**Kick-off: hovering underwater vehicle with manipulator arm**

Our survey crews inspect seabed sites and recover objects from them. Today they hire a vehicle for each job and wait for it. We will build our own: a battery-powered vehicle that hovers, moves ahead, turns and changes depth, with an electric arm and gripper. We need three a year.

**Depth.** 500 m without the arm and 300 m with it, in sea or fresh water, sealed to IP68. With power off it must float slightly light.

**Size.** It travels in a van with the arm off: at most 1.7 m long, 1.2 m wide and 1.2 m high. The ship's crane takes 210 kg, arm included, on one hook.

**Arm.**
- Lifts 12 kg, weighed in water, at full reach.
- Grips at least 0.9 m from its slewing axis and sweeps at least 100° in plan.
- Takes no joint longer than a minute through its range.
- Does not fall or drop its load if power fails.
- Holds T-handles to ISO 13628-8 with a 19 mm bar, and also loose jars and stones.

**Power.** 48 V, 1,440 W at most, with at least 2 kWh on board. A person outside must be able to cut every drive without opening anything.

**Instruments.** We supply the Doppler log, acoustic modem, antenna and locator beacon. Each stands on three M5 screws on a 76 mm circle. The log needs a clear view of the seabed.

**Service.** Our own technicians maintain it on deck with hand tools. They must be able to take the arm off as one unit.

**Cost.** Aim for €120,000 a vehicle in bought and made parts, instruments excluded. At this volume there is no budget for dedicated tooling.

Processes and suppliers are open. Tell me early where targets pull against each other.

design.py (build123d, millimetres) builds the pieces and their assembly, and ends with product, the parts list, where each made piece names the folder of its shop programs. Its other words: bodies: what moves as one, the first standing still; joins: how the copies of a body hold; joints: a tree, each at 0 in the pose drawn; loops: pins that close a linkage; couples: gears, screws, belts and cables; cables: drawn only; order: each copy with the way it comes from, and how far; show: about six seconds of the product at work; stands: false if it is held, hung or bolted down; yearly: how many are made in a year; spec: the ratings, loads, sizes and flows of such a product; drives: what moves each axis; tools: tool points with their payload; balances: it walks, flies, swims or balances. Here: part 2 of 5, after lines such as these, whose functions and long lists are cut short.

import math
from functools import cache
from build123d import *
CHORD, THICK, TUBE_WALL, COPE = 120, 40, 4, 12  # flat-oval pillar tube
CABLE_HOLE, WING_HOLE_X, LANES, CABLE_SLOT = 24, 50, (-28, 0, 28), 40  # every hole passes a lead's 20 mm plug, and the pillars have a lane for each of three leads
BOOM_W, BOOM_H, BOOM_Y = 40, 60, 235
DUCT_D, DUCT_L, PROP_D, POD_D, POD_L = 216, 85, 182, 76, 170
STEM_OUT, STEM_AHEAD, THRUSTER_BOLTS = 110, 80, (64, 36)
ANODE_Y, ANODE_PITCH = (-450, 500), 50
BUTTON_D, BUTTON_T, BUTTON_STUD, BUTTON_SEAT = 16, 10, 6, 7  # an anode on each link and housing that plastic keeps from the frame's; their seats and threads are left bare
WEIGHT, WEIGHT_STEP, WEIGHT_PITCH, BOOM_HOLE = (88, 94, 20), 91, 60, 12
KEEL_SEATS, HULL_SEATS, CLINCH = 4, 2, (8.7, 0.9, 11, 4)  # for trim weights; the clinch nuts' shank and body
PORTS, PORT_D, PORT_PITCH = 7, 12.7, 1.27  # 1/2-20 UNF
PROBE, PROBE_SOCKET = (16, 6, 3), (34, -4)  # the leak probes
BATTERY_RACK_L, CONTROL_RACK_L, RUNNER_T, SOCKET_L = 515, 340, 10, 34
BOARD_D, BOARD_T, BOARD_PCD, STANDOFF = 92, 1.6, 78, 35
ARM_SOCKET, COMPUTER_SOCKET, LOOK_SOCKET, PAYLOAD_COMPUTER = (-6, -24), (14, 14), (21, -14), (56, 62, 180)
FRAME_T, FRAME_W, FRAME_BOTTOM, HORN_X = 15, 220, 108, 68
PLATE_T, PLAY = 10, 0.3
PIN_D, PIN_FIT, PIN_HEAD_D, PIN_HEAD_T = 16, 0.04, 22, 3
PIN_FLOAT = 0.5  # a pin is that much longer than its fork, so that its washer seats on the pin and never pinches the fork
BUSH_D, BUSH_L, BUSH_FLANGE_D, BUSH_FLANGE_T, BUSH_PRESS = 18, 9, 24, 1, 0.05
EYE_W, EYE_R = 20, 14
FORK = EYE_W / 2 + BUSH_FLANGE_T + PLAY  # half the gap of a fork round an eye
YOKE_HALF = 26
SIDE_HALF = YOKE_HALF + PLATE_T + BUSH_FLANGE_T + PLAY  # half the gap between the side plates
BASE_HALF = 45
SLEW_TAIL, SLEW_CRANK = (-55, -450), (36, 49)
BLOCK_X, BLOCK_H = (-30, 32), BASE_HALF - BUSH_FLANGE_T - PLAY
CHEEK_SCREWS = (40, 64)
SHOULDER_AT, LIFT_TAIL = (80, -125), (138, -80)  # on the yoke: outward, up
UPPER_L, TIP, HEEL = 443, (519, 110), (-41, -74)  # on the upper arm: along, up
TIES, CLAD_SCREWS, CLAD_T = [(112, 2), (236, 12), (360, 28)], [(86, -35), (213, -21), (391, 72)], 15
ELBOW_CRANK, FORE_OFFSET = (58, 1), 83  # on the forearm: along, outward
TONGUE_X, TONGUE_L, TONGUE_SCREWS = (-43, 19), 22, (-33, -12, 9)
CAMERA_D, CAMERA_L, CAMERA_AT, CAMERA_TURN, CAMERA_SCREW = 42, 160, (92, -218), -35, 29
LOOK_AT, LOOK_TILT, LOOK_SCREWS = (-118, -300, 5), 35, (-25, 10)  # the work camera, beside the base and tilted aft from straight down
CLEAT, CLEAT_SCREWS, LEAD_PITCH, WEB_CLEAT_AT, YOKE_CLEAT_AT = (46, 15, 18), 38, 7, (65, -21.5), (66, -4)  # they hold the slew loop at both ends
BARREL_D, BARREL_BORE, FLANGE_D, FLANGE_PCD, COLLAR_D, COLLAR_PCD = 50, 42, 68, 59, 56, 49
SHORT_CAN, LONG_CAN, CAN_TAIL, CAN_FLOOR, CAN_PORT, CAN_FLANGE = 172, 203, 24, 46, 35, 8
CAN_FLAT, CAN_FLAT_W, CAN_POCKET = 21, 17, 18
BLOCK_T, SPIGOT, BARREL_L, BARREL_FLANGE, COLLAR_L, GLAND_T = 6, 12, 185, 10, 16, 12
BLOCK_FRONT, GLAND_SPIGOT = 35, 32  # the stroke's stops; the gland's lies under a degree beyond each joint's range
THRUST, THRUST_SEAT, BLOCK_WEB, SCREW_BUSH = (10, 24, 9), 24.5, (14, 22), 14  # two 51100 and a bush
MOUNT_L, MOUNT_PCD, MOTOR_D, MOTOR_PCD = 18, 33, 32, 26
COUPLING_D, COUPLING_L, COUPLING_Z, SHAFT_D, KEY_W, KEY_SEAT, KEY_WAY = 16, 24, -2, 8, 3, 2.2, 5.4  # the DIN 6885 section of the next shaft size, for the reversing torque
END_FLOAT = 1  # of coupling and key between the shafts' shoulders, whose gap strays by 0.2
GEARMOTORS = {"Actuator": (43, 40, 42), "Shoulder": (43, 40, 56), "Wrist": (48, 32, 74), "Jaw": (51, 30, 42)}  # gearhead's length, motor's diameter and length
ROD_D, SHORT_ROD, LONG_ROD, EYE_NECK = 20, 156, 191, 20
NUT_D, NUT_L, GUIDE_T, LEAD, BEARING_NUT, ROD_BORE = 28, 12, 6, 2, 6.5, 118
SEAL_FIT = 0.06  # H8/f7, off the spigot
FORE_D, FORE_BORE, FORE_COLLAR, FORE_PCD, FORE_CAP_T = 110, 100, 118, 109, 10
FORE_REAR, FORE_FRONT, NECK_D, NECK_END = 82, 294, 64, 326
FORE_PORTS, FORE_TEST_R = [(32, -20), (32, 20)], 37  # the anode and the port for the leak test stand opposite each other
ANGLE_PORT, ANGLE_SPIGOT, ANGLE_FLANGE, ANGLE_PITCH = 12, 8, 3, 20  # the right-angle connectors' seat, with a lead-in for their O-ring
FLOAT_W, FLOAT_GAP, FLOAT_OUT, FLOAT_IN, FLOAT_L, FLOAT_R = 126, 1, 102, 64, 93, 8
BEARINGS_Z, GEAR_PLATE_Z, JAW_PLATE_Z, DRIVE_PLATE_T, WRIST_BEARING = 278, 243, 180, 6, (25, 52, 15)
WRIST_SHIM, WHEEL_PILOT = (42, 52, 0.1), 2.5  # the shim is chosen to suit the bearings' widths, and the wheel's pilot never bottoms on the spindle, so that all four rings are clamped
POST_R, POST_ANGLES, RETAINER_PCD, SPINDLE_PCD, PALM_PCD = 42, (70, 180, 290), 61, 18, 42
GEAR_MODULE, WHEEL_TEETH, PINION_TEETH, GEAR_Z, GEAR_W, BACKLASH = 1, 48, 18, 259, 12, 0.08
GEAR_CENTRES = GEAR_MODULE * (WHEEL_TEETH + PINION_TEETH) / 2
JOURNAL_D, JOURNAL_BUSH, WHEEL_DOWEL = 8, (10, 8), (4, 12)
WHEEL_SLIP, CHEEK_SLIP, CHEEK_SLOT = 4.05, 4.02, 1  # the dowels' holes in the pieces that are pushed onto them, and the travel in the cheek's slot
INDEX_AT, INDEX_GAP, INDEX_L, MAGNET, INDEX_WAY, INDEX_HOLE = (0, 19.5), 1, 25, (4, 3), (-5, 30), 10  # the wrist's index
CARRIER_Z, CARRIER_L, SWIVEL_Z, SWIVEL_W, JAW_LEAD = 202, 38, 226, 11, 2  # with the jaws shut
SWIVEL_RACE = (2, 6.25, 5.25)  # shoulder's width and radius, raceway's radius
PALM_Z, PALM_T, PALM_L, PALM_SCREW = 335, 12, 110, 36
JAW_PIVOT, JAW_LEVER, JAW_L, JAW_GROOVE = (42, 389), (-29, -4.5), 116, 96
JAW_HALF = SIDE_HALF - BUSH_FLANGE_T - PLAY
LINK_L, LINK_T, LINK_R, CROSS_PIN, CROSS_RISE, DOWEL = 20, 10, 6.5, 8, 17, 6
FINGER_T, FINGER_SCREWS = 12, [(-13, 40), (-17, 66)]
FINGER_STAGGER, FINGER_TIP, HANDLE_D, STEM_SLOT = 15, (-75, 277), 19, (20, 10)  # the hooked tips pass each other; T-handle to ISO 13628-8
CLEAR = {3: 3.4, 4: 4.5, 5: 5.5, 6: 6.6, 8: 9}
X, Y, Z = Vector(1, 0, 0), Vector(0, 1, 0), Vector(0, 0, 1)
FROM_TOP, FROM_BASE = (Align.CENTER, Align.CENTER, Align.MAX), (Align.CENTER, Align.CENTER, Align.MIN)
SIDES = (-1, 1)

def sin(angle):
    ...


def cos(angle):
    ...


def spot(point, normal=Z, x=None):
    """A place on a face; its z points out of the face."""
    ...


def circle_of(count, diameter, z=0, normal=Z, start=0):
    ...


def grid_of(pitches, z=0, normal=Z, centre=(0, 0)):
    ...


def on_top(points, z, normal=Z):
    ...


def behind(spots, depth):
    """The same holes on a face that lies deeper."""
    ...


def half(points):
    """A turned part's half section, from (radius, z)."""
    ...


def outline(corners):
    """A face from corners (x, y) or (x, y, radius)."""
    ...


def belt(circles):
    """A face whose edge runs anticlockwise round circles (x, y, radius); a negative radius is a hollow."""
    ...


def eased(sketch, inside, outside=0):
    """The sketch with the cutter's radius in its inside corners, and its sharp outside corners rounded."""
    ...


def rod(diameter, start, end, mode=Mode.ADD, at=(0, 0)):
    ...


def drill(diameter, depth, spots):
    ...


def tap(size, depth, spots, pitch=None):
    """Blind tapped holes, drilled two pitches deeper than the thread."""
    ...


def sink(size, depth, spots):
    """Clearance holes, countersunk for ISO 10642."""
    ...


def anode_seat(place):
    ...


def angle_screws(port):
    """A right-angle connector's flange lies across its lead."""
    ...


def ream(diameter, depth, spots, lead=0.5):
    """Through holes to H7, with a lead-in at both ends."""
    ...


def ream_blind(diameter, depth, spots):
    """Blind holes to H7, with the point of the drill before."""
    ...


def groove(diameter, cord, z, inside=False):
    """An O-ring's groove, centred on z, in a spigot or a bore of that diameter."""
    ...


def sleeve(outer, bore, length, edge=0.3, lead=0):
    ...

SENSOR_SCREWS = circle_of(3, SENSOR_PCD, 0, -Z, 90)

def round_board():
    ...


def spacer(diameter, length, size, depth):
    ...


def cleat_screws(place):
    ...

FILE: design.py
@cache
def make_camera_bracket():
    """Hangs under the top plate's starboard edge; x points aft and y up"""
    screws = [(side * CAMERA_SCREW * cos(LOOK_TILT), LOOK_AT[2] + side * CAMERA_SCREW * sin(LOOK_TILT)) for side in SIDES]
    with BuildPart() as part:
        extrude(belt([(*screws[0], 10), (*screws[1], 10), (screws[1][0] + 8, BASE_HALF - 2, 2), (screws[0][0] - 8, BASE_HALF - 2, 2)]), FRAME_T)
        drill(6, FRAME_T, on_top(screws, FRAME_T))
        tap(6, 17, [spot((y, BASE_HALF, FRAME_T / 2), Y) for y in LOOK_SCREWS])
    return part.part


HORN_HALF = FORK + PLATE_T
YOKE_ANODE, YOKE_CLEAT = spot((BLOCK_X[0], -8, -28), -X), spot((*YOKE_CLEAT_AT, PLATE_T), Z, Y)


@cache
def make_slew_block():
    """z is the slew axis, x points out along the arm, and the horn for the actuator's rod stands to starboard."""
    with BuildPart() as part:
        body = outline([(x, y, 3) for x, y in ((BLOCK_X[0], -YOKE_HALF), (BLOCK_X[1], -YOKE_HALF), (BLOCK_X[1], YOKE_HALF), (BLOCK_X[0], YOKE_HALF))])
        extrude(body, BLOCK_H, both=True)
        extrude(belt([(BLOCK_X[1] - 3, -YOKE_HALF + 3, 3), (*SLEW_CRANK, EYE_R), (BLOCK_X[0] + 3, YOKE_HALF - 3, 3)]), HORN_HALF, both=True)
        ream(BUSH_D, 2 * BLOCK_H, [Pos(0, 0, BLOCK_H)])
        ream(PIN_D, 2 * HORN_HALF, on_top([SLEW_CRANK], HORN_HALF))
        Box(120, 80, 2 * FORK, align=(Align.CENTER, Align.MIN, Align.CENTER), mode=Mode.SUBTRACT)  # the rod swings through here
        tap(6, 12, [spot((x * CHEEK_SCREWS[0] / 2, side * YOKE_HALF, z * CHEEK_SCREWS[1] / 2), Y * side) for x in SIDES for side in SIDES for z in SIDES])
        anode_seat(YOKE_ANODE)
    return part.part


PIN_LOCK = spot((LIFT_TAIL[0] + 18, LIFT_TAIL[1], PLATE_T / 2), X)


def yoke_cheek(side):
    top, slot = BLOCK_H - 1, HORN_HALF + PLAY
    with BuildPart() as part:
        with BuildSketch():
            add(belt([(BLOCK_X[0] + 3, top - 3, 3), (BLOCK_X[0] + 3, 3 - top, 3), (30, -top - 14, -14), (*SHOULDER_AT, 22), (*LIFT_TAIL, 18), (46, top - 20, 20)]))
            add(outline([(-40, -slot), (53, -slot, 8), (53, slot, 8), (-40, slot)]), mode=Mode.SUBTRACT)
        extrude(amount=PLATE_T)
        ream(BUSH_D, PLATE_T, on_top([SHOULDER_AT], PLATE_T))
        ream(PIN_D, PLATE_T, on_top([LIFT_TAIL], PLATE_T))
        sink(6, PLATE_T, grid_of(CHEEK_SCREWS, PLATE_T * (side > 0), Z * side))
        drill(5, 18, [PIN_LOCK])
        if side > 0:
            drill(4, PLATE_T, cleat_screws(YOKE_CLEAT))
    return part.part


@cache
def make_port_yoke_cheek():
    return yoke_cheek(1)


@cache
def make_starboard_yoke_cheek():
    return yoke_cheek(-1)


def pivot_pin(fork):
    r, head, length = (PIN_D - PIN_FIT) / 2, PIN_HEAD_D / 2, fork + PIN_FLOAT
    with BuildPart() as part:
        revolve(half([(0, PIN_HEAD_T), (head - 1, PIN_HEAD_T), (head, PIN_HEAD_T - 1), (head, 0), (r, 0), (r, 1 - length), (r - 0.6, -length), (0, -length)]), Axis.Z)
        tap(6, 15, [spot((0, 0, -length), -Z)])
    return part.part


@cache
def make_base_pin():
    return pivot_pin(2 * (BASE_HALF + PLATE_T))


@cache
def make_arm_pin():
    return pivot_pin(2 * (SIDE_HALF + PLATE_T))


@cache
def make_rod_pin():
    return pivot_pin(2 * HORN_HALF)


@cache
def make_yoke_pin():
    """Flush with the cheeks, which the side plates pass."""
    r, end = (PIN_D - PIN_FIT) / 2, YOKE_HALF + PLATE_T
    with BuildPart() as part:
        revolve(half([(0, -end), (r - 0.6, -end), (r, 1 - end), (r, end - 1), (r - 0.6, end), (0, end)]), Axis.Z)
    return part.part


WASHER_T, SLEEVE_LEAD = 4, 0.5


@cache
def make_pin_washer():
    r = PIN_HEAD_D / 2
    with BuildPart() as part:
        revolve(half([(0, 0), (r, 0), (r, WASHER_T - 1), (r - 1, WASHER_T), (0, WASHER_T)]), Axis.Z)
        sink(6, WASHER_T, [Pos(0, 0, WASHER_T)])
    return part.part


@cache
def make_base_sleeve():
    return sleeve(BUSH_FLANGE_D, PIN_D + 0.1, BASE_HALF - FORK, lead=SLEEVE_LEAD)


@cache
def make_long_sleeve():
    return sleeve(BUSH_FLANGE_D, PIN_D + 0.1, SIDE_HALF - FORK, lead=SLEEVE_LEAD)


@cache
def make_short_sleeve():
    return sleeve(BUSH_FLANGE_D, PIN_D + 0.1, YOKE_HALF - FORK, lead=SLEEVE_LEAD)


# ================================================================ arm: upper arm
SIDE_CIRCLES = [(*HEEL, 18), (UPPER_L, 0, 22), (*TIP, 18), (0, 0, 22)]
SIDE_PINS = [HEEL, (UPPER_L, 0), TIP, (0, 0)]
RIB_SLANT, RIB_W, RIM_W = 55, 22, 15
SIDE_ANODE = Pos(-20, -38, PLATE_T)


def side_plate(side):
    with BuildPart() as part:
        extrude(belt(SIDE_CIRCLES), PLATE_T)
        with BuildSketch(mode=Mode.PRIVATE) as windows:
            add(belt([(x, y, r - RIM_W) for x, y, r in SIDE_CIRCLES]))
            with Locations(*TIES):
                Rectangle(400, RIB_W, rotation=RIB_SLANT, mode=Mode.SUBTRACT)
            for x, way in ((30, Align.MIN), (UPPER_L - 6, Align.MAX)):
                with Locations(Pos(x, 10 if way == Align.MIN else 42) * Rot(0, 0, RIB_SLANT)):
                    Rectangle(400, 200, align=(Align.CENTER, way), mode=Mode.SUBTRACT)
        for window in windows.faces():
            extrude(eased(window, 0, 6), PLATE_T, dir=Z, mode=Mode.SUBTRACT)
        ream(PIN_D, PLATE_T, on_top(SIDE_PINS, PLATE_T))
        sink(6, PLATE_T, on_top(TIES, PLATE_T * (side > 0), Z * side))
        drill(6, PLATE_T, on_top(CLAD_SCREWS, PLATE_T))
        if side > 0:
            drill(5, PLATE_T, [SIDE_ANODE])
    return part.part


@cache
def make_port_side_plate():
    return side_plate(1)


@cache
def make_starboard_side_plate():
    return side_plate(-1)


@cache
def make_cross_tie():
    return spacer(18, 2 * SIDE_HALF, 6, 14)


CLAD_EDGE = 4


@cache
def make_cladding():
    """Structural foam over a side plate's windows."""
    with BuildPart() as part:
        extrude(outline([(4, -84, 8), (UPPER_L - 22, -20, 8), (TIP[0] - 16, TIP[1] - 18, 8), (TIP[0] - 48, TIP[1] + 36, 8), (48, 42, 8)]), CLAD_T)
        chamfer(part.edges().group_by(Axis.Z)[0] + part.edges().group_by(Axis.Z)[-1], CLAD_EDGE)
        drill(CLEAR[6], CLAD_T, on_top(CLAD_SCREWS, CLAD_T))
    return part.part


# ================================================================ arm: linear actuators
FLANGE_SCREWS = circle_of(4, FLANGE_PCD, start=45)
GLAND_SCREWS = circle_of(4, COLLAR_PCD, start=45)
MOUNT_BOLTS = circle_of(4, MOUNT_PCD)
MOTOR_SCREWS = circle_of(4, MOTOR_PCD, start=45)
CAN_PORT_AT, CAN_ANODE = (spot((side * CAN_FLAT, 0, CAN_PORT), X * side, Z) for side in (1, -1))
EYE_BORE = [spot((0, EYE_W / 2, 0), Y)]


def can(length):
    """The motor's housing, with the tail eye at the origin and its pin along y."""
    r, bore, flange, stub = BARREL_D / 2, BARREL_BORE / 2, FLANGE_D / 2, 18
    with BuildPart() as part:
        revolve(half([(0, -EYE_R), (stub, -EYE_R), (stub, CAN_TAIL), (r - 2, CAN_TAIL), (r, CAN_TAIL + 2), (r, length - CAN_FLANGE), (flange - 0.5, length - CAN_FLANGE),
                      (flange, length - CAN_FLANGE + 0.5), (flange, length), (bore + 0.55, length), (bore, length - 1.5), (bore, CAN_FLOOR), (0, CAN_FLOOR)]), Axis.Z)
        with BuildSketch(Plane.XZ):
            with Locations((0, CAN_TAIL)):
                Rectangle(BARREL_D, 2 * CAN_TAIL, align=(Align.CENTER, Align.MAX))
            add(outline([(-EYE_R, CAN_TAIL), (-EYE_R, -EYE_R, EYE_R), (EYE_R, -EYE_R, EYE_R), (EYE_R, CAN_TAIL)]), mode=Mode.SUBTRACT)
        extrude(amount=r, both=True, mode=Mode.SUBTRACT)
        with Locations(*[(0, side * (EYE_W / 2 + 10), CAN_TAIL) for side in SIDES]):
            Box(BARREL_D, 20, 2 * CAN_TAIL, align=FROM_TOP, mode=Mode.SUBTRACT)
        ream(BUSH_D, EYE_W, EYE_BORE)
        drill(CLEAR[4], CAN_FLANGE, behind(FLANGE_SCREWS, -length))
        drill(CAN_POCKET, CAN_FLOOR - CAN_PORT + 7, [Pos(0, 0, CAN_FLOOR)])  # the motor's lead
        with Locations(CAN_PORT_AT, CAN_ANODE):
            Box(CAN_FLAT_W, BARREL_D, r, align=FROM_BASE, mode=Mode.SUBTRACT)
        ream(ANGLE_PORT, CAN_FLAT, [CAN_PORT_AT])
        tap(3, 6, angle_screws(CAN_PORT_AT))
        anode_seat(CAN_ANODE)
    return part.part


@cache
def make_short_can():
    return can(SHORT_CAN)


@cache
def make_long_can():
    return can(LONG_CAN)


BLOCK_SEALS = (-SPIGOT / 2, BLOCK_T + SPIGOT / 2)


@cache
def make_bearing_block():
    """Between can and barrel; its flange stands on z = 0. Its web takes the screw's thrust both ways, and its front stops the nut"""
    r, flange, seat, bush, (rear, front) = (BARREL_BORE - SEAL_FIT) / 2, FLANGE_D / 2, THRUST_SEAT / 2, SCREW_BUSH / 2, BLOCK_WEB
    with BuildPart() as part:
        revolve(half([(seat + 0.3, -SPIGOT), (r - 0.6, -SPIGOT), (r, 1 - SPIGOT), (r, 0), (flange, 0), (flange, BLOCK_T), (r, BLOCK_T), (r, BLOCK_FRONT - 1), (r - 0.6, BLOCK_FRONT),
                      (seat + 0.3, BLOCK_FRONT), (seat, BLOCK_FRONT - 0.5), (seat, front), (bush + 0.3, front), (bush, front - 0.5), (bush, rear), (seat, rear), (seat, 0.5 - SPIGOT)]), Axis.Z)
        for z in BLOCK_SEALS:
            groove(BARREL_BORE, 2, z)
        drill(CLEAR[4], BLOCK_T, behind(FLANGE_SCREWS, -BLOCK_T))
        drill(CLEAR[3], BLOCK_FRONT + SPIGOT, behind(MOUNT_BOLTS, -BLOCK_FRONT))
        drill(6, BLOCK_FRONT - BLOCK_T - SPIGOT, behind(MOUNT_BOLTS, -BLOCK_FRONT))
    return part.part


MOTOR_PILOT, MOUNT_FLOOR = 2, 6
GEARHEAD_Z = MOTOR_PILOT - MOUNT_L - SPIGOT


@cache
def make_motor_mount():
    """Carries the gearhead; its front is z = 0"""
    r = BARREL_BORE / 2 - 0.1
    with BuildPart() as part:
        revolve(half([(8.75, 0), (r - 0.5, 0), (r, -0.5), (r, 1 - MOUNT_L), (r - 1, -MOUNT_L), (MOTOR_D / 2 + 0.05, -MOUNT_L),
                      (MOTOR_D / 2 + 0.05, MOTOR_PILOT - MOUNT_L), (8.75, MOTOR_PILOT - MOUNT_L)]), Axis.Z)
        drill(CLEAR[3], MOUNT_L - MOTOR_PILOT, MOTOR_SCREWS)
        drill(6, MOUNT_L - MOTOR_PILOT - MOUNT_FLOOR, MOTOR_SCREWS)
        tap(3, 11.5, MOUNT_BOLTS)
    return part.part


@cache
def make_coupling():
    """Floats between the shoulders of screw and gearhead, so that no thrust reaches the gearhead. One key runs through both shafts, and bears 120 MPa at 7 N m"""
    with BuildPart() as part:
        add(sleeve(COUPLING_D, SHAFT_D + 0.02, COUPLING_L, 0.5, 0.3))
        Box(KEY_WAY, KEY_W, COUPLING_L, align=(Align.MIN, Align.CENTER, Align.MIN), mode=Mode.SUBTRACT)
    return part.part


@cache
def make_barrel():
    r, bore, flange, collar = BARREL_D / 2, BARREL_BORE / 2, FLANGE_D / 2, COLLAR_D / 2
    with BuildPart() as part:
        revolve(half([(bore + 0.55, 0), (flange - 0.5, 0), (flange, 0.5), (flange, BARREL_FLANGE), (r, BARREL_FLANGE), (r, BARREL_L - COLLAR_L), (collar, BARREL_L - COLLAR_L),
                      (collar, BARREL_L - 0.5), (collar - 0.5, BARREL_L), (bore + 0.55, BARREL_L), (bore, BARREL_L - 1.5), (bore, 1.5)]), Axis.Z)
        drill(4, BARREL_FLANGE, behind(FLANGE_SCREWS, -BARREL_FLANGE))
        tap(3, 9.5, behind(GLAND_SCREWS, -BARREL_L))
    return part.part


GUIDE_BUSH, WIPER, GLAND_SEAL, ROD_SEAL = (23, 20), (28, 4), -6, 0


@cache
def make_gland():
    """Its flange stands on z = 0."""
    r, collar, way = (BARREL_BORE - SEAL_FIT) / 2, COLLAR_D / 2, ROD_D / 2 + 0.1
    with BuildPart() as part:
        revolve(half([(GUIDE_BUSH[0] / 2 + 0.4, -GLAND_SPIGOT), (r - 0.6, -GLAND_SPIGOT), (r, 1 - GLAND_SPIGOT), (r, 0), (collar, 0), (collar, GLAND_T - 0.5), (collar - 0.5, GLAND_T),
                      (WIPER[0] / 2, GLAND_T), (WIPER[0] / 2, GLAND_T - WIPER[1]), (way, GLAND_T - WIPER[1]), (way, GUIDE_BUSH[1] - GLAND_SPIGOT),
                      (GUIDE_BUSH[0] / 2, GUIDE_BUSH[1] - GLAND_SPIGOT), (GUIDE_BUSH[0] / 2, 0.6 - GLAND_SPIGOT)]), Axis.Z)
        groove(BARREL_BORE, 2, GLAND_SEAL)
        groove(ROD_D, 2.5, ROD_SEAL, inside=True)
        drill(CLEAR[3], GLAND_T, behind(GLAND_SCREWS, -GLAND_T))
    return part.part


def piston_rod(length):
    """Bored for the lead screw, with M16 x 1 for the nut's nose"""
    r = (ROD_D - PIN_FIT) / 2
    with BuildPart() as part:
        revolve(half([(0, 0), (r - 0.3, 0), (r, 0.3), (r, length - 2), (r - 0.7, length), (0, length)]), Axis.Z)
        drill(13, ROD_BORE, [spot((0, 0, 0), -Z)])
        tap(16, 12, [spot((0, 0, 0), -Z)], 1)
        tap(12, 19, [Pos(0, 0, length)])
    return part.part


@cache
def make_short_rod():
    return piston_rod(SHORT_ROD)


@cache
def make_long_rod():
    return piston_rod(LONG_ROD)


@cache
def make_guide_ring():
    return sleeve(BARREL_BORE - 0.3, 16.1, GUIDE_T, 0.5)


EYE_STUD = 16


@cache
def make_rod_eye():
    """The eye is at the origin, and its M12 stud points down."""
    r = math.ceil(math.hypot(EYE_R, EYE_W / 2))
    with BuildPart() as part:
        revolve(half([(0, EYE_R), (r, EYE_R), (r, -EYE_R), (ROD_D / 2, -EYE_R), (ROD_D / 2, -EYE_NECK), (4.7, -EYE_NECK), (4.7, -EYE_NECK - 3), (6, -EYE_NECK - 3),
                      (6, 1.2 - EYE_NECK - EYE_STUD), (4.8, -EYE_NECK - EYE_STUD), (0, -EYE_NECK - EYE_STUD)]), Axis.Z)
        with BuildSketch(Plane.XZ):
            add(outline([(-EYE_R, -2 * EYE_NECK), (EYE_R, -2 * EYE_NECK), (EYE_R, EYE_R, EYE_R), (-EYE_R, EYE_R, EYE_R)]))
        extrude(amount=EYE_W / 2, both=True, mode=Mode.INTERSECT)
        ream(BUSH_D, EYE_W, EYE_BORE)
    return part.part


# ================================================================ arm: forearm
FORE_FACE = FORE_REAR - FORE_CAP_T
ELBOW_SCREWS = [(FORE_FACE - TONGUE_L / 2, FORE_OFFSET + x) for x in TONGUE_SCREWS]
REAR_SCREWS, FRONT_SCREWS = circle_of(8, FORE_PCD, FORE_FACE, -Z), circle_of(8, FORE_PCD, FORE_FRONT + FORE_CAP_T, Z, 22.5)
FORE_PORTS_AT = on_top(FORE_PORTS, FORE_FACE, -Z)
FORE_TEST_PORT, FORE_ANODE = grid_of((0, 2 * FORE_TEST_R), FORE_FACE, -Z)
FORE_SEAL, FORE_FLOOR = 5.5, 4  # from a cap's flange
POSTS = [(POST_R * cos(a), POST_R * sin(a)) for a in POST_ANGLES]


def elbow_cheek(side):
    top = FORE_OFFSET + TONGUE_X[1] + 2
    with BuildPart() as part:
        extrude(belt([(0, 0, 19), (*ELBOW_CRANK, EYE_R), (FORE_FACE - 2, top - 2, 2), (FORE_FACE - TONGUE_L + 4, top - 8, 8)]), PLATE_T)
        ream(BUSH_D, PLATE_T, [Pos(0, 0, PLATE_T)])
        ream(PIN_D, PLATE_T, on_top([ELBOW_CRANK], PLATE_T))
        sink(6, PLATE_T, on_top(ELBOW_SCREWS, PLATE_T * (side > 0), Z * side))
    return part.part


@cache
def make_port_elbow_cheek():
    return elbow_cheek(1)


@cache
def make_starboard_elbow_cheek():
    return elbow_cheek(-1)


@cache
def make_forearm_tube():
    r, bore, collar = FORE_D / 2, FORE_BORE / 2, FORE_COLLAR / 2
    end = [(r, 12), (collar, 12), (collar, 0.5), (collar - 0.5, 0), (bore + 0.55, 0), (bore, 1.5)]
    with BuildPart() as part:
        revolve(half([(a, FORE_REAR + z) for a, z in end] + [(a, FORE_FRONT - z) for a, z in reversed(end)]), Axis.Z)
        tap(4, 7.5, behind(REAR_SCREWS + FRONT_SCREWS, FORE_CAP_T))
    return part.part


@cache
def make_forearm_rear_cap():
    r, collar = (FORE_BORE - 2 * SEAL_FIT) / 2, FORE_COLLAR / 2
    with BuildPart() as part:
        revolve(half([(0, FORE_FACE), (collar - 0.5, FORE_FACE), (collar, FORE_FACE + 0.5), (collar, FORE_REAR), (r, FORE_REAR), (r, FORE_REAR + 9), (r - 0.6, FORE_REAR + 10),
                      (r - 4.5, FORE_REAR + 10), (r - 4.5, FORE_REAR + FORE_FLOOR), (0, FORE_REAR + FORE_FLOOR)]), Axis.Z)
        groove(FORE_BORE, 2, FORE_REAR + FORE_SEAL)
        with BuildSketch(Plane.XY.offset(FORE_FACE)):
            with Locations((sum(TONGUE_X) / 2, 0)):
                RectangleRounded(TONGUE_X[1] - TONGUE_X[0], 2 * FORK, 3)
        extrude(amount=-TONGUE_L)
        drill(6, 2 * FORK, [spot((x, FORK, FORE_FACE - TONGUE_L / 2), Y) for x in TONGUE_SCREWS])
        drill(CLEAR[4], FORE_CAP_T, REAR_SCREWS)
        ream(ANGLE_PORT, FORE_CAP_T + FORE_FLOOR, FORE_PORTS_AT)
        tap(3, 6, [s for port in FORE_PORTS_AT for s in angle_screws(port)])
        drill(PORT_D, FORE_CAP_T + FORE_FLOOR, [FORE_TEST_PORT])
        anode_seat(FORE_ANODE)
    return part.part


SPINDLE_STEP, LIP_SEALS = BEARINGS_Z + 2 * WRIST_BEARING[2], (311, 318)
TRACK_D, SEAL_SEAT, SEAL_W, TRACK_LEAD = 32, 45, 7, (3, 4)  # the lead-in of ISO 6194: so much off the diameter, and so long
RETAINER_T, RETAINER_SCREWS = 6, (6, RETAINER_PCD)


@cache
def make_forearm_front_cap():
    """A pair of 7205 B, back to back (52 H7), goes in from inside, and two lip seals (45 H8) from outside, so that the water seats them on the wall between."""
    r, collar, neck, face = (FORE_BORE - 2 * SEAL_FIT) / 2, FORE_COLLAR / 2, NECK_D / 2, FORE_FRONT + FORE_CAP_T
    seat, seal, wall = WRIST_BEARING[1] / 2, SEAL_SEAT / 2, TRACK_D / 2 + 0.5
    with BuildPart() as part:
        revolve(half([(seat + 0.5, BEARINGS_Z), (r - 0.6, BEARINGS_Z), (r, BEARINGS_Z + 1), (r, FORE_FRONT), (collar, FORE_FRONT), (collar, face - 0.5), (collar - 0.5, face),
                      (neck + 3, face), (neck, face + 3), (neck, NECK_END - 1), (neck - 1, NECK_END), (seal + 0.4, NECK_END), (seal, NECK_END - 1), (seal, LIP_SEALS[0]), (wall, LIP_SEALS[0]),
                      (wall, SPINDLE_STEP + 0.5), (seat - 3, SPINDLE_STEP + 0.5), (seat - 3, SPINDLE_STEP), (seat, SPINDLE_STEP), (seat, BEARINGS_Z + 0.8)]), Axis.Z)
        groove(FORE_BORE, 2, FORE_FRONT - FORE_SEAL)
        drill(CLEAR[4], FORE_CAP_T, FRONT_SCREWS)
        tap(5, 13.5, on_top(POSTS, BEARINGS_Z, -Z))
        tap(4, 10, circle_of(*RETAINER_SCREWS, BEARINGS_Z, -Z, 30))
        ream_blind(JOURNAL_BUSH[0], JOURNAL_BUSH[1] + 2, on_top([(GEAR_CENTRES, 0)], BEARINGS_Z, -Z))
    return part.part


@cache
def make_bearing_retainer():
    """Bears the water's push on the spindle and the jaws' pull, 4.6 kN together"""
    with BuildPart() as part:
        with BuildSketch():
            Circle(POST_R - 5.5)
            Circle(WRIST_BEARING[1] / 2 - 3, mode=Mode.SUBTRACT)
            with Locations((GEAR_CENTRES + 5, 0)):
                SlotCenterToCenter(10, JOURNAL_D + 1, mode=Mode.SUBTRACT)
        extrude(amount=RETAINER_T)
        sink(4, RETAINER_T, circle_of(*RETAINER_SCREWS, RETAINER_T, Z, 30))
    return part.part


PUSH_D, PUSH_FIT, PUSH_LAND, PUSH_WAY = 10, 0.06, 10.2, 11  # the rod touches no metal of the spindle
PUSH_SEAT, PUSH_BUSH_L, PUSH_WIPER_L, PUSH_SEALS, PUSH_LAND_Z = 16, 16, 4, (309.5, 314.5), 305
SPINDLE_END, SPINDLE_FLANGE, SPINDLE_NOSE = BEARINGS_Z - 1.8, PALM_Z - 8, PALM_Z + 3
PUSH_BUSH_Z = SPINDLE_NOSE - PUSH_WIPER_L - PUSH_BUSH_L


@cache
def make_spindle():
    """The lip seals ride up a polished cone onto their track, which is plunge-ground and hard-chromed. From the sea inward the push rod meets a wiper,
    a polymer bush (16 H7) and two O-rings; these lie deeper than the stroke is long, so that no part of the rod that has been in the silt reaches them."""
    flange, track, nose = SPINDLE_FLANGE, TRACK_D / 2, SPINDLE_NOSE
    way, land, seat = PUSH_WAY / 2, PUSH_LAND / 2, PUSH_SEAT / 2
    with BuildPart() as part:
        revolve(half([(way, SPINDLE_END), (12, SPINDLE_END), (12.5, SPINDLE_END + 0.5), (12.5, SPINDLE_STEP), (track - TRACK_LEAD[0] / 2, SPINDLE_STEP), (track, SPINDLE_STEP + TRACK_LEAD[1]),
                      (track, flange), (27.5, flange), (28, flange + 0.5), (28, PALM_Z), (10, PALM_Z), (10, nose - 0.5), (9.5, nose), (seat + 0.3, nose), (seat, nose - 0.8),
                      (seat, PUSH_BUSH_Z), (land, PUSH_BUSH_Z), (land, PUSH_LAND_Z), (way, PUSH_LAND_Z - 1)]), Axis.Z)
        for z in PUSH_SEALS:
            groove(PUSH_D, 2, z, inside=True)
        tap(4, 12.5, circle_of(4, SPINDLE_PCD, SPINDLE_END, -Z, 45))
        ream_blind(WHEEL_DOWEL[0], WHEEL_DOWEL[1] / 2, circle_of(2, SPINDLE_PCD, SPINDLE_END, -Z))
        drill(5, 8, circle_of(4, PALM_PCD, PALM_Z, Z, 45))
    return part.part

def gear_face(teeth):
    """Involute teeth of 20 degrees, the first on +x."""
    pitch = GEAR_MODULE * teeth / 2
    base, root, tip = pitch * cos(20), pitch - 1.25 * GEAR_MODULE, pitch + GEAR_MODULE
    involute = lambda r: math.degrees(math.tan(math.acos(base / r)) - math.acos(base / r))
    spread = lambda r: 90 / teeth - math.degrees(BACKLASH / 2 / pitch) + involute(pitch) - involute(max(r, base))
    point = lambda r, a: Vector(r * cos(a), r * sin(a))
    start, edges = max(root, base), []
    for k in range(teeth):
        a, radii = 360 * k / teeth, (start, (start + tip) / 2, tip)
        rise, fall = [point(r, a - spread(r)) for r in radii], [point(r, a + spread(r)) for r in reversed(radii)]
        feet = point(root, a - spread(root)), point(root, a + spread(root)), point(root, a + 360 / teeth - spread(root))
        edges += [Edge.make_three_point_arc(*rise), Edge.make_line(rise[-1], fall[0]), Edge.make_three_point_arc(*fall), Edge.make_line(feet[1], feet[2])]
        if start > root:
            edges += [Edge.make_line(feet[0], rise[0]), Edge.make_line(fall[-1], feet[1])]
    return Face(Wire(edges))


WHEEL_RECESS = 5


@cache
def make_wrist_wheel():
    """Its hub is piloted and dowelled on the spindle and clamps the bearings' inner rings"""
    with BuildPart() as part:
        extrude(gear_face(WHEEL_TEETH), GEAR_W, dir=Z)
        rod(31, GEAR_W, BEARINGS_Z - GEAR_Z)
        drill(25.04, WHEEL_PILOT, [Pos(0, 0, BEARINGS_Z - GEAR_Z)])
        drill(26, WHEEL_RECESS, [spot((0, 0, 0), -Z)])
        drill(PUSH_WAY, BEARINGS_Z - GEAR_Z, [spot((0, 0, 0), -Z)])
        ream_blind(MAGNET[0] + 0.1, MAGNET[1], on_top([INDEX_AT], 0, -Z))
        drill(CLEAR[4], BEARINGS_Z - GEAR_Z, circle_of(4, SPINDLE_PCD, 0, -Z, 45))
        ream_blind(WHEEL_SLIP, WHEEL_DOWEL[1] / 2 + 0.5, circle_of(2, SPINDLE_PCD, BEARINGS_Z - GEAR_Z - WHEEL_PILOT))
    return part.part


PINION_HUB, PINION_BORE, JOURNAL_END = 9, 14.5, BEARINGS_Z - GEAR_Z + JOURNAL_BUSH[1]
PINION_SCREW = spot((7.5, 0, -PINION_HUB / 2), X)


@cache
def make_wrist_pinion():
    """Its journal runs in the front cap, and keeps most of the tooth force off the gearhead"""
    r = (JOURNAL_D - PIN_FIT) / 2
    with BuildPart() as part:
        extrude(gear_face(PINION_TEETH), GEAR_W, dir=Z)
        rod(15, -PINION_HUB, 0)
        revolve(half([(0, GEAR_W), (r, GEAR_W), (r, JOURNAL_END - 0.5), (r - 0.5, JOURNAL_END), (0, JOURNAL_END)]), Axis.Z)
        drill(8.02, PINION_BORE, [spot((0, 0, -PINION_HUB), -Z)])
        drill(7.8, PINION_BORE + 1, [spot((0, 0, -PINION_HUB), -Z)])
        drill(4, 7.5, [PINION_SCREW])
    return part.part


@cache
def make_gear_plate():
    with BuildPart() as part:
        with BuildSketch():
            Circle(FORE_BORE / 2 - 1)
            Circle(15.5, mode=Mode.SUBTRACT)
        extrude(amount=DRIVE_PLATE_T)
        drill(5, DRIVE_PLATE_T, on_top([INDEX_AT], DRIVE_PLATE_T))
        drill(CLEAR[5], DRIVE_PLATE_T, on_top(POSTS, DRIVE_PLATE_T))
        drill(12, DRIVE_PLATE_T, on_top([(GEAR_CENTRES, 0)], DRIVE_PLATE_T))
        sink(3, DRIVE_PLATE_T, [Pos(GEAR_CENTRES, 0, DRIVE_PLATE_T) * s for s in MOTOR_SCREWS])
    return part.part


@cache
def make_jaw_plate():
    with BuildPart() as part:
        with BuildSketch():
            Circle(FORE_BORE / 2 - 1)
            with Locations((GEAR_CENTRES + 20, 0)):
                SlotCenterToCenter(40, MOTOR_D + 1, mode=Mode.SUBTRACT)
        extrude(amount=DRIVE_PLATE_T)
        drill(CLEAR[5], DRIVE_PLATE_T, on_top(POSTS, DRIVE_PLATE_T))
        drill(12, DRIVE_PLATE_T, [Pos(0, 0, DRIVE_PLATE_T)])
        drill(INDEX_HOLE, DRIVE_PLATE_T, on_top([INDEX_WAY], DRIVE_PLATE_T))  # the index switch's lead
        sink(3, DRIVE_PLATE_T, behind(MOTOR_SCREWS, -DRIVE_PLATE_T))
    return part.part


@cache
def make_short_post():
    return sleeve(10, CLEAR[5], BEARINGS_Z - GEAR_PLATE_Z - DRIVE_PLATE_T)


@cache
def make_guide_post():
    return sleeve(10, CLEAR[5], GEAR_PLATE_Z - JAW_PLATE_Z - DRIVE_PLATE_T)


EAR_T = 3


@cache
def make_carrier_ear():
    """Slides on a post and keeps the jaw's nut from turning"""
    with BuildPart() as part:
        extrude(belt([(0, 0, 15), (-POST_R, 0, 7.5)]), EAR_T)
        drill(16.2, EAR_T, [Pos(0, 0, EAR_T)])
        drill(10.3, EAR_T, [Pos(-POST_R, 0, EAR_T)])
    return part.part


@cache
def make_carrier():
    """Joins the jaw's nut to the swivel, a two-row bearing 30/8 behind a circlip"""
    seat = SWIVEL_Z - CARRIER_Z
    with BuildPart() as part:
        revolve(half([(7.5, 0), (14.5, 0), (15, 0.5), (15, CARRIER_L - 0.5), (14.5, CARRIER_L), (11.3, CARRIER_L), (11, CARRIER_L - 0.5), (11, seat + SWIVEL_W + 1.1),
                      (11.5, seat + SWIVEL_W + 1.1), (11.5, seat + SWIVEL_W), (11, seat + SWIVEL_W), (11, seat), (9, seat), (9, seat - 1), (7.5, seat - 1)]), Axis.Z)
        drill(16, 10, [spot((0, 0, 0), -Z)])
    return part.part


def cross_pin_z(jaw):
    """Where the crosshead's pins stand when the jaws are open by that angle."""
    x, z = lever_pin(jaw)
    return z - math.sqrt(LINK_L**2 - (x - CROSS_PIN) ** 2)


def lever_pin(jaw):
    return JAW_PIVOT[0] + JAW_LEVER[0] * cos(jaw) + JAW_LEVER[1] * sin(jaw), JAW_PIVOT[1] - JAW_LEVER[0] * sin(jaw) + JAW_LEVER[1] * cos(jaw)


CROSS_Z, CROSS_FLOOR = round(cross_pin_z(0) - CROSS_RISE), 10


@cache
def make_push_rod():
    """Ground plain; it goes in from the rear, over a lead-in of 18 degrees."""
    r = (PUSH_D - PUSH_FIT) / 2
    with BuildPart() as part:
        revolve(half([(0, SWIVEL_Z + 0.2), (3.7, SWIVEL_Z + 0.2), (4, SWIVEL_Z + 0.5), (4, SWIVEL_Z + SWIVEL_W), (r, SWIVEL_Z + SWIVEL_W), (r, CROSS_Z - 1.5), (r - 0.5, CROSS_Z),
                      (3.1, CROSS_Z), (3.1, CROSS_Z + 2), (4, CROSS_Z + 2), (4, CROSS_Z + CROSS_FLOOR - 0.9), (3.1, CROSS_Z + CROSS_FLOOR), (0, CROSS_Z + CROSS_FLOOR)]), Axis.Z)
        tap(5, 13, [spot((0, 0, SWIVEL_Z + 0.2), -Z)])
    return part.part


def forearm_float(depth):
    """Half a box of structural foam; two boxes lie between the forearm's collars."""
    with BuildPart() as part:
        with BuildSketch():
            add(outline([(FLOAT_GAP / 2, -FLOAT_W / 2), (depth, -FLOAT_W / 2, FLOAT_R), (depth, FLOAT_W / 2, FLOAT_R), (FLOAT_GAP / 2, FLOAT_W / 2)]))
            Circle(FORE_D / 2, mode=Mode.SUBTRACT)
        extrude(amount=FLOAT_L)
    return part.part


@cache
def make_outer_float():
    return forearm_float(FLOAT_OUT)


@cache
def make_inner_float():
    return forearm_float(FLOAT_IN)


# ================================================================ arm: gripper
PALM_SCREWS = [spot((x * PALM_SCREW, side * SIDE_HALF, PALM_T / 2), Y * side) for side in SIDES for x in (-1, 0, 1)]
PALM_DOWELS = [spot((x * PALM_SCREW / 2, side * SIDE_HALF, PALM_T / 2), Y * side) for side in SIDES for x in SIDES]
PALM_ANODE = spot((45, 0, 0), -Z)


@cache
def make_palm():
    with BuildPart() as part:
        with BuildSketch():
            RectangleRounded(PALM_L, 2 * SIDE_HALF, 2)
        extrude(amount=PALM_T)
        drill(20.05, PALM_T, [Pos(0, 0, PALM_T)])
        sink(5, PALM_T, circle_of(4, PALM_PCD, PALM_T, Z, 45))
        tap(5, 12, PALM_SCREWS)
        ream_blind(WHEEL_DOWEL[0], WHEEL_DOWEL[1] / 2, PALM_DOWELS)
        drill(5, PALM_T, [PALM_ANODE])
    return part.part


@cache
def make_palm_cheek():
    pivot = JAW_PIVOT[1] - PALM_Z
    with BuildPart() as part:
        extrude(belt([(3 - PALM_L / 2, 3, 3), (PALM_L / 2 - 3, 3, 3), (JAW_PIVOT[0], pivot, 16), (-JAW_PIVOT[0], pivot, 16)]), PLATE_T)
        ream(PIN_D, PLATE_T, grid_of((2 * JAW_PIVOT[0], 0), PLATE_T, centre=(0, pivot)))
        drill(CLEAR[5], PLATE_T, on_top([(x * PALM_SCREW, PALM_T / 2) for x in (-1, 0, 1)], PLATE_T))
        drill(CHEEK_SLIP, PLATE_T, on_top([(-PALM_SCREW / 2, PALM_T / 2)], PLATE_T))
        with BuildSketch():
            with Locations((PALM_SCREW / 2, PALM_T / 2)):
                SlotCenterToCenter(CHEEK_SLOT, CHEEK_SLIP)  # one dowel locates the cheek, and the other only keeps it from turning
        extrude(amount=PLATE_T, mode=Mode.SUBTRACT)
    return part.part


JAW_FACE = 0.3 - JAW_PIVOT[0]
LINK_SLOT, LINK_FLOOR = LINK_T + 2 * PLAY, -17


@cache
def make_jaw():
    """Pivots about z at the origin, points along y and grips toward -x. Its groove clamps a T-handle's bar just before the faces meet, and its slot clears the stem."""
    with BuildPart() as part:
        with BuildSketch():
            add(belt([(0, 0, 15), (-13, 72, 10), (JAW_FACE + 9, JAW_L - 4, 4), (JAW_FACE + 2, JAW_L - 2, 2), (JAW_FACE + 3, 24, 3), (*JAW_LEVER, 8)]))
            with Locations((JAW_FACE - 0.5, JAW_GROOVE)):
                Circle(HANDLE_D / 2, mode=Mode.SUBTRACT)
        extrude(amount=JAW_HALF, both=True)
        with BuildSketch(Plane.YZ.offset(LINK_FLOOR)):
            with Locations((14, 0)):
                RectangleRounded(40, LINK_SLOT, 5, align=(Align.MAX, Align.CENTER))
        extrude(amount=-40, mode=Mode.SUBTRACT)
        with BuildSketch(Plane.YZ.offset(JAW_FACE + STEM_SLOT[1])):
            with Locations((JAW_GROOVE - 5, 0)):
                RectangleRounded(40, STEM_SLOT[0], 5, align=(Align.MIN, Align.CENTER))
        extrude(amount=-20, mode=Mode.SUBTRACT)
        ream(BUSH_D, 2 * JAW_HALF, [Pos(0, 0, JAW_HALF)])
        drill(DOWEL, 2 * JAW_HALF, on_top([JAW_LEVER], JAW_HALF))
        tap(6, 15, on_top(FINGER_SCREWS, JAW_HALF) + on_top(FINGER_SCREWS, -JAW_HALF, -Z))
    return part.part


FINGER_ROOT = [(-29, 78, 2), (-25, 28, 2), (-2, 28, 2), (-6, 80, 3)]


@cache
def make_finger():
    """A root that is screwed to the jaw's side, and a curved blade whose tip hooks under what it lifts."""
    x, y = FINGER_TIP
    with BuildPart() as part:
        extrude(outline([*FINGER_ROOT, (-12, 84, 4), (4, 165, 190), (-28, 247, 100), (x + 6, y + 7, 3), (x, y, 3), (-38, 241, 100), (-7, 165, 180), (-25, 84, 20)]), FINGER_T)
        drill(CLEAR[6], FINGER_T, on_top(FINGER_SCREWS, FINGER_T))
    return part.part


@cache
def make_finger_spacer():
    with BuildPart() as part:
        extrude(outline(FINGER_ROOT), FINGER_STAGGER)
        drill(CLEAR[6], FINGER_STAGGER, on_top(FINGER_SCREWS, FINGER_STAGGER))
    return part.part


CROSS_HALF = 12


@cache
def make_crosshead():
    pins = cross_pin_z(0) - CROSS_Z
    with BuildPart() as part:
        Box(2 * CROSS_PIN + 14, 2 * CROSS_HALF, CROSS_RISE + 6, align=FROM_BASE)
        with Locations((0, 0, CROSS_FLOOR)):
            Box(40, LINK_SLOT, 20, align=FROM_BASE, mode=Mode.SUBTRACT)
        drill(8, CROSS_FLOOR, [Pos(0, 0, CROSS_FLOOR)])
        drill(DOWEL, 2 * CROSS_HALF, [spot((side * CROSS_PIN, CROSS_HALF, pins), Y) for side in SIDES])
    return part.part


@cache
def make_jaw_link():
    """Of aluminium bronze, so that its eyes turn on the stainless dowels in sea water without galling"""
    with BuildPart() as part:
        extrude(belt([(0, 0, LINK_R), (LINK_L, 0, LINK_R)]), LINK_T)
        drill(DOWEL + 0.05, LINK_T, on_top([(0, 0), (LINK_L, 0)], LINK_T))
    return part.part


# ================================================================ bought parts
HEADS = {3: (5.5, 2.5), 4: (7, 3), 5: (8.5, 4), 6: (10, 5), 8: (13, 6)}  # head, key
NUTS = {5: (8, 4.7, 6.2), 6: (10, 5.2, 7), 8: (13, 6.8, 9.2)}  # across flats, hexagon, height with the insert


def hexagon(flats, z, height, mode=Mode.ADD):
    extrude(Face(Wire.make_polygon([(flats / 2 / cos(30) * cos(a), flats / 2 / cos(30) * sin(a), z) for a in range(0, 360, 60)])), height, dir=Z, mode=mode)


@cache
def make_screw(standard, size, length):
    r, tip, (head, key) = size / 2, min(0.12 * size, 0.6), HEADS[size]
    shape, top = {"ISO4762": ([(r, 0), (head / 2, 0), (head / 2, 0.9 * size), (head / 2 - 0.08 * size, size)], size),
                  "ISO7380": ([(r, 0), (0.875 * size, 0), (0.875 * size, 0.08 * size), (0.7 * size, 0.33 * size), (0.4 * size, 0.55 * size)], 0.55 * size),
                  "ISO10642": ([(r, -0.62 * size), (1.12 * size, 0)], 0), "ISO4026": ([(r, 0)], 0)}[standard]
    with BuildPart() as part:
        revolve(half([(0, -length), (r - tip, -length), (r, tip - length), *shape, (0, top)]), Axis.Z)
        hexagon(key if standard == "ISO4762" else r if standard == "ISO4026" else 0.65 * size, top, -0.4 * size, Mode.SUBTRACT)
    return part.part


@cache
def make_lock_nut(size):
    flats, height, top = NUTS[size]
    with BuildPart() as part:
        hexagon(flats, 0, height)
        rod(0.9 * flats, height, top)
        rod(size, 0, top, Mode.SUBTRACT)
    return part.part


@cache
def make_clinch_nut():
    with BuildPart() as part:
        rod(CLINCH[0], -CLINCH[1], 0)
        rod(CLINCH[2], 0, CLINCH[3])
        rod(6, -CLINCH[1], CLINCH[3], Mode.SUBTRACT)
    return part.part


@cache
def make_bearing_nut():
    with BuildPart() as part:
        hexagon(16, 0, BEARING_NUT)
        rod(THRUST[0], 0, BEARING_NUT, Mode.SUBTRACT)
    return part.part


@cache
def make_ring(bore, outside, length):
    """Washers, bearing rings, plain bushes and lip seals."""
    with BuildPart() as part:
        rod(outside, 0, length)
        rod(bore, 0, length, Mode.SUBTRACT)
    return part.part


@cache
def make_swivel_ring(outer):
    """Bearing 30/8; the two rows of balls, which take the thrust both ways, are drawn as a rib of the outer ring"""
    side, face = (0.05, 11) if outer else (0, 4)
    a, b = SWIVEL_RACE[0] + side, SWIVEL_W - SWIVEL_RACE[0] - side
    land, race = SWIVEL_RACE[1] + side, SWIVEL_RACE[2] + side
    with BuildPart() as part:
        revolve(half([(face, 0), (face, SWIVEL_W), (land, SWIVEL_W), (land, b), (race, b), (race, a), (land, a), (land, 0)]), Axis.Z)
    return part.part


@cache
def make_bar(diameter, start, end):
    """Threaded rods and dowels."""
    with BuildPart() as part:
        r = diameter / 2
        revolve(half([(0, start), (r - 0.6, start), (r, start + 0.6), (r, end - 0.6), (r - 0.6, end), (0, end)]), Axis.Z)
    return part.part


@cache
def make_o_ring(name):
    _, cord, bore = O_RINGS[name]
    with BuildPart() as part:
        Torus((bore + cord) / 2, cord / 2)
    return part.part


@cache
def make_flanged_bush():
    with BuildPart() as part:
        rod(BUSH_FLANGE_D, 0, BUSH_FLANGE_T)
        rod(BUSH_D + BUSH_PRESS, -BUSH_L, 0)
        rod(PIN_D + 0.04, -BUSH_L, BUSH_FLANGE_T, Mode.SUBTRACT)
    return part.part


@cache
def make_grommet(hole, length):
    """Pushed into its hole up to the flange, which stands on z = 0"""
    with BuildPart() as part:
        rod(hole + 3, 0, 2)
        rod(hole + 0.3, -length, 0)
        rod(hole - 3, -length, 2, Mode.SUBTRACT)
    return part.part


@cache
def make_boom_plug():
    """Keeps the thruster's lead off the boom's sawn edge"""
    with BuildPart() as part:
        with BuildSketch():
            RectangleRounded(BOOM_H, BOOM_W, TUBE_WALL)
        extrude(amount=3)
        with BuildSketch():
            RectangleRounded(BOOM_H - 2 * TUBE_WALL + BUSH_PRESS, BOOM_W - 2 * TUBE_WALL + BUSH_PRESS, 2)
        extrude(amount=-12)
        drill(CABLE_HOLE - 2, 15, on_top([(BOOM_HOLE, 0)], 3))
        drill(12, 15, on_top([(-BOOM_HOLE, 0)], 3))  # a drain
    return part.part


@cache
def make_lead_clamp(size, screw, pitch, diameter, leads):
    """Two halves that their screws draw onto leads along y; drawn as one"""
    with BuildPart() as part:
        with BuildSketch():
            RectangleRounded(*size[:2], 2)
        extrude(amount=size[2])
        drill(CLEAR[screw], size[2], grid_of((pitch, 0), size[2]))
        drill(diameter, size[1], [spot(((k - (leads - 1) / 2) * LEAD_PITCH, size[1] / 2, size[2] / 2), Y) for k in range(leads)])
    return part.part


@cache
def make_circlip():
    with BuildPart() as part:
        add(make_ring(18.4, 23, 1))
        with Locations((10, 0, 0)):
            Box(8, 5, 1, align=FROM_BASE, mode=Mode.SUBTRACT)
    return part.part


@cache
def make_standoff(length):
    with BuildPart() as part:
        hexagon(5.5, 0, length)
        rod(3, -6, 0)
        rod(3, length - 7, length, Mode.SUBTRACT)
    return part.part


# O-rings: bore as sold, cord, and bore as they sit, stretched by up to 2 % in their grooves
O_RINGS = {"Main O-ring": (215.49, 3.53, 218.4), "Bottle O-ring": (100, 2.5, 102), "Forearm O-ring": (95, 2, 96.8), "Barrel O-ring": (38, 2, 38.8), "Rod O-ring": (19, 2.5, 19),
           "Push rod O-ring": (9.5, 2, 9.5)}
PORT_THREAD, PLUG_L, ELBOW_PLUG = 14, 48, (11, 26)


@cache
def make_connector():
    """Bulkhead connector with its mated plug and locking sleeve."""
    with BuildPart() as part:
        hexagon(19, 0, 6)
        revolve(half([(0, -PORT_THREAD), (PORT_D / 2, -PORT_THREAD), (PORT_D / 2, 6), (10, 6), (10, 28), (7.5, 30), (5, PLUG_L), (0, PLUG_L)]), Axis.Z)
    return part.part


@cache
def make_angle_connector():
    """Pushed straight in, and clocked by its flange's two screws. The lead leaves along +x."""
    with BuildPart() as part:
        with BuildSketch():
            RectangleRounded(15, ANGLE_PITCH + 7, 3)
        extrude(amount=ANGLE_FLANGE)
        drill(CLEAR[3], ANGLE_FLANGE, angle_screws(Pos(0, 0, ANGLE_FLANGE)))
        rod(ANGLE_PORT - SEAL_FIT, -ANGLE_SPIGOT, 0)
        rod(14, 0, ELBOW_PLUG[0] + 7)
        with Locations(spot((0, 0, ELBOW_PLUG[0]), X)):
            Cylinder(5.5, ELBOW_PLUG[1], align=FROM_BASE)
    return part.part


@cache
def make_port_fitting(diameter, length):
    """Blanking plugs, the relief valve, the depth sensor and the magnetic switch."""
    with BuildPart() as part:
        rod(PORT_D, -PORT_THREAD, 0)
        hexagon(19, 0, 5)
        rod(diameter, 5, length)
    return part.part


@cache
def make_leak_probe():
    """Two electrodes on its lower edge, which water bridges."""
    with BuildPart() as part:
        with BuildSketch():
            RectangleRounded(*PROBE[:2], 1)
        extrude(amount=PROBE[2])
        drill(CLEAR[3], PROBE[2], [Pos(0, 0, PROBE[2])])
    return part.part


@cache
def make_rack_socket():
    """With its mated plug, whose leads leave sideways."""
    with BuildPart() as part:
        rod(16, -RUNNER_T, 0)
        hexagon(22, 0, 4)
        rod(20, 4, SOCKET_L)
    return part.part


THRUSTER_SCREWS = [spot((STEM_OUT, a * THRUSTER_BOLTS[0] / 2, b * THRUSTER_BOLTS[1] / 2 - STEM_AHEAD), X) for a in SIDES for b in SIDES]
HUB_D, HUB_Z, SPINNER_TIP = 54, (-12, 40), 80


@cache
def make_thruster():
    """Motor pod, duct and foot. The water leaves along +z, and the foot looks along +x."""
    pod, outer, inner, end = POD_D / 2, DUCT_D / 2, PROP_D / 2 + 2, DUCT_L / 2
    with BuildPart() as part:
        with BuildSketch(Plane.XZ):
            add(outline([(0, -POD_L), (pod, -POD_L, 26), (pod, -50, 40), (HUB_D / 2, HUB_Z[0] - 1), (6.05, HUB_Z[0] - 1), (6.05, -40), (0, -40)]))
            add(outline([(inner + 5, -end, 4), (outer, -end, 4), (outer - 2, end, 3), (inner + 2, end, 3), (inner, 0, 100)]))
        revolve(axis=Axis.Z)
        with Locations((0, 0, -31)), PolarLocations(64, 3, 60):
            Box(72, 9, 16)
        with BuildSketch(Plane.YZ):
            with Locations((0, -STEM_AHEAD)):
                SlotOverall(52, 40, rotation=90)
        extrude(amount=STEM_OUT)
        with BuildSketch(Plane.YZ.offset(STEM_OUT)):
            with Locations((0, -STEM_AHEAD)):
                RectangleRounded(84, 56, 8)
        extrude(amount=-10)
        drill(6, 10, THRUSTER_SCREWS)
    return part.part


@cache
def make_propeller():
    """Three broad-tipped blades, each twisted from root to tip."""
    lens = lambda chord: outline([(-chord / 2, -0.6), (0, -3.5, chord), (chord / 2, -0.6), (chord / 2, 0.6), (0, 3.5, chord), (-chord / 2, 0.6)])
    section = lambda r, chord, twist: Plane.YZ.offset(r) * Pos(0, sum(HUB_Z) / 2) * Rot(0, 0, twist) * lens(chord)
    with BuildPart() as part:
        with PolarLocations(0, 3):
            add(loft([section(16, 40, 50), section(PROP_D / 2 + 2, 118, 20)], ruled=True, mode=Mode.PRIVATE))
        rod(HUB_D, *HUB_Z)
        rod(PROP_D, HUB_Z[0] - 1, HUB_Z[1] + 1, Mode.INTERSECT)
        rod(12, -39.8, HUB_Z[0])
    return part.part


@cache
def make_spinner():
    with BuildPart() as part:
        with BuildSketch(Plane.XZ):
            add(outline([(0, HUB_Z[1]), (HUB_D / 2, HUB_Z[1]), (HUB_D / 2 - 2, 60, 30), (12, SPINNER_TIP, 8), (0, SPINNER_TIP)]))
        revolve(axis=Axis.Z)
        hexagon(13, SPINNER_TIP, 8)  # the propeller's nut
    return part.part


def sensor(profile):
    """An upright instrument on a shelf."""
    with BuildPart() as part:
        revolve(half(profile), Axis.Z)
        drill(5, 9, SENSOR_SCREWS)
    return part.part


MODEM_H, ANTENNA_H, BEACON_H = 335, 158, 144
LOG_H, LOG_NOSE, LOG_BEAM, LOG_GLAND = 144, 55, 25, 10


@cache
def make_modem():
    bands = [point for z in (128, 165) for point in ((48, z), (49.5, z), (49.5, z + 10), (48, z + 10))]
    return sensor([(0, -12), (9, -12), (9, 0), (45, 0), (45, 12), (32, 14), (32, 34), (48, 38), *bands, (48, MODEM_H - 6), (42, MODEM_H), (0, MODEM_H)])


@cache
def make_antenna():
    return sensor([(0, -24), (9, -24), (9, 0), (45, 0), (45, 12), (18, 14), (18, 80), (28, 84), (28, ANTENNA_H - 3), (25, ANTENNA_H), (0, ANTENNA_H)])


@cache
def make_beacon():
    """Answers the ship on a cell of its own, so that a vehicle without power is still found."""
    return sensor([(0, 0), (48, 0), (48, BEACON_H - 5), (43, BEACON_H), (0, BEACON_H)])


@cache
def make_doppler_log():
    """Its head reaches down through the shelf, below the ribs, and its four transducers look at the sea bed."""
    facets = [Pos(0, 0, -LOG_NOSE) * Rot(0, 0, 45 + 90 * k) * Rot(0, 180 - LOG_BEAM, 0) for k in range(4)]
    with BuildPart() as part:
        add(sensor([(0, -LOG_NOSE), (29, -LOG_NOSE), (29, 0), (48, 0), (48, LOG_H - 5), (43, LOG_H), (0, LOG_H)]))
        with Locations(*facets):
            Box(80, 80, 20, align=FROM_BASE, mode=Mode.SUBTRACT)
        drill(20, 1, [facet * Pos(-18, 0) for facet in facets])
        rod(14, LOG_H, LOG_H + LOG_GLAND)
    return part.part


@cache
def make_camera():
    with BuildPart() as part:
        r = CAMERA_D / 2
        revolve(half([(0, -30), (7, -30), (9, -12), (r, -12), (r, CAMERA_L - 14), (r - 2, CAMERA_L - 12), (r - 6, CAMERA_L - 12), (r - 6, CAMERA_L - 15), (0, CAMERA_L - 15)]), Axis.Z)
    return part.part


@cache
def make_anode():
    with BuildPart() as part:
        with BuildSketch():
            SlotOverall(ANODE_PITCH + 34, 34)
        extrude(amount=12)
        drill(CLEAR[6], 12, grid_of((ANODE_PITCH, 0), 12))
    return part.part


@cache
def make_button_anode():
    with BuildPart() as part:
        rod(BUTTON_D, 0, BUTTON_T)
        chamfer(part.edges().group_by(Axis.Z)[-1], 2)
        rod(5, -BUTTON_STUD, 0)
        hexagon(4, BUTTON_T, -3, Mode.SUBTRACT)
    return part.part


@cache
def make_unit(size, holes, hole, depth):
    """A boxed electric unit that stands on z = 0, with its fixing holes."""
    with BuildPart() as part:
        with BuildSketch():
            RectangleRounded(*size[:2], 3)
        extrude(amount=size[2])
        drill(hole, depth, grid_of(holes, 0, -Z))
    return part.part


@cache
def make_payload_computer():
    with BuildPart() as part:
        add(round_board())
        with Locations((0, 0, BOARD_T)):
            Box(*PAYLOAD_COMPUTER, align=FROM_BASE)
    return part.part


def gearmotor_length(kind):
    return GEARMOTORS[kind][0] + GEARMOTORS[kind][2]


@cache
def make_gearmotor(kind):
    """Brushless motor with Hall sensors and a 32 mm planetary gearhead; its face is z = 0"""
    gearhead, diameter, _ = GEARMOTORS[kind]
    with BuildPart() as part:
        rod(MOTOR_D, -gearhead, 0)
        rod(diameter, -gearmotor_length(kind), -gearhead)
        drill(3, 6, MOTOR_SCREWS)
        drill(10.1, 12, [Pos()])
    return part.part


@cache
def make_output_shaft(length):
    with BuildPart() as part:
        rod(10, -11.9, -0.1)
        rod(SHAFT_D, -0.1, length)
        with Locations((SHAFT_D / 2 - 0.5, 0, 4)):
            Box(2, SHAFT_D, length, align=(Align.MIN, Align.CENTER, Align.MIN), mode=Mode.SUBTRACT)
    return part.part


SHAFT_GAP = COUPLING_L + END_FLOAT  # from shoulder to shoulder
KEYED_L, COUPLING_END = (SHAFT_GAP - 1) / 2, COUPLING_Z - COUPLING_L - END_FLOAT / 2


def keyed_end(start):
    rod(SHAFT_D, start, start + KEYED_L)
    with Locations((KEY_SEAT, 0, start)):
        Box(KEY_W, KEY_W, KEYED_L, align=(Align.MIN, Align.CENTER, Align.MIN), mode=Mode.SUBTRACT)


@cache
def make_keyed_shaft():
    shoulder = COUPLING_Z - SHAFT_GAP - GEARHEAD_Z
    with BuildPart() as part:
        rod(10, -11.9, shoulder)
        keyed_end(shoulder)
    return part.part


@cache
def make_key():
    with BuildPart() as part:
        Box(KEY_W, KEY_W, COUPLING_L, align=(Align.MIN, Align.CENTER, Align.MIN))
    return part.part


SCREW_TIP, JAW_SCREW_TIP = 168, 41
SCREW_COLLAR, SCREW_NUT = BLOCK_WEB[1] + THRUST[2], BLOCK_WEB[0] - THRUST[2]
NUT_RESERVE = 1  # the lock nut's thread runs that far under the bearing


@cache
def make_lead_screw():
    """In the bearing block's frame, with its end machined for bearings, lock nut and coupling"""
    with BuildPart() as part:
        rod(12, SCREW_COLLAR, SCREW_TIP)
        rod(18, SCREW_COLLAR, BLOCK_FRONT - 0.5)
        rod(THRUST[0], COUPLING_Z, SCREW_COLLAR)
        keyed_end(COUPLING_Z - KEYED_L)
    return part.part
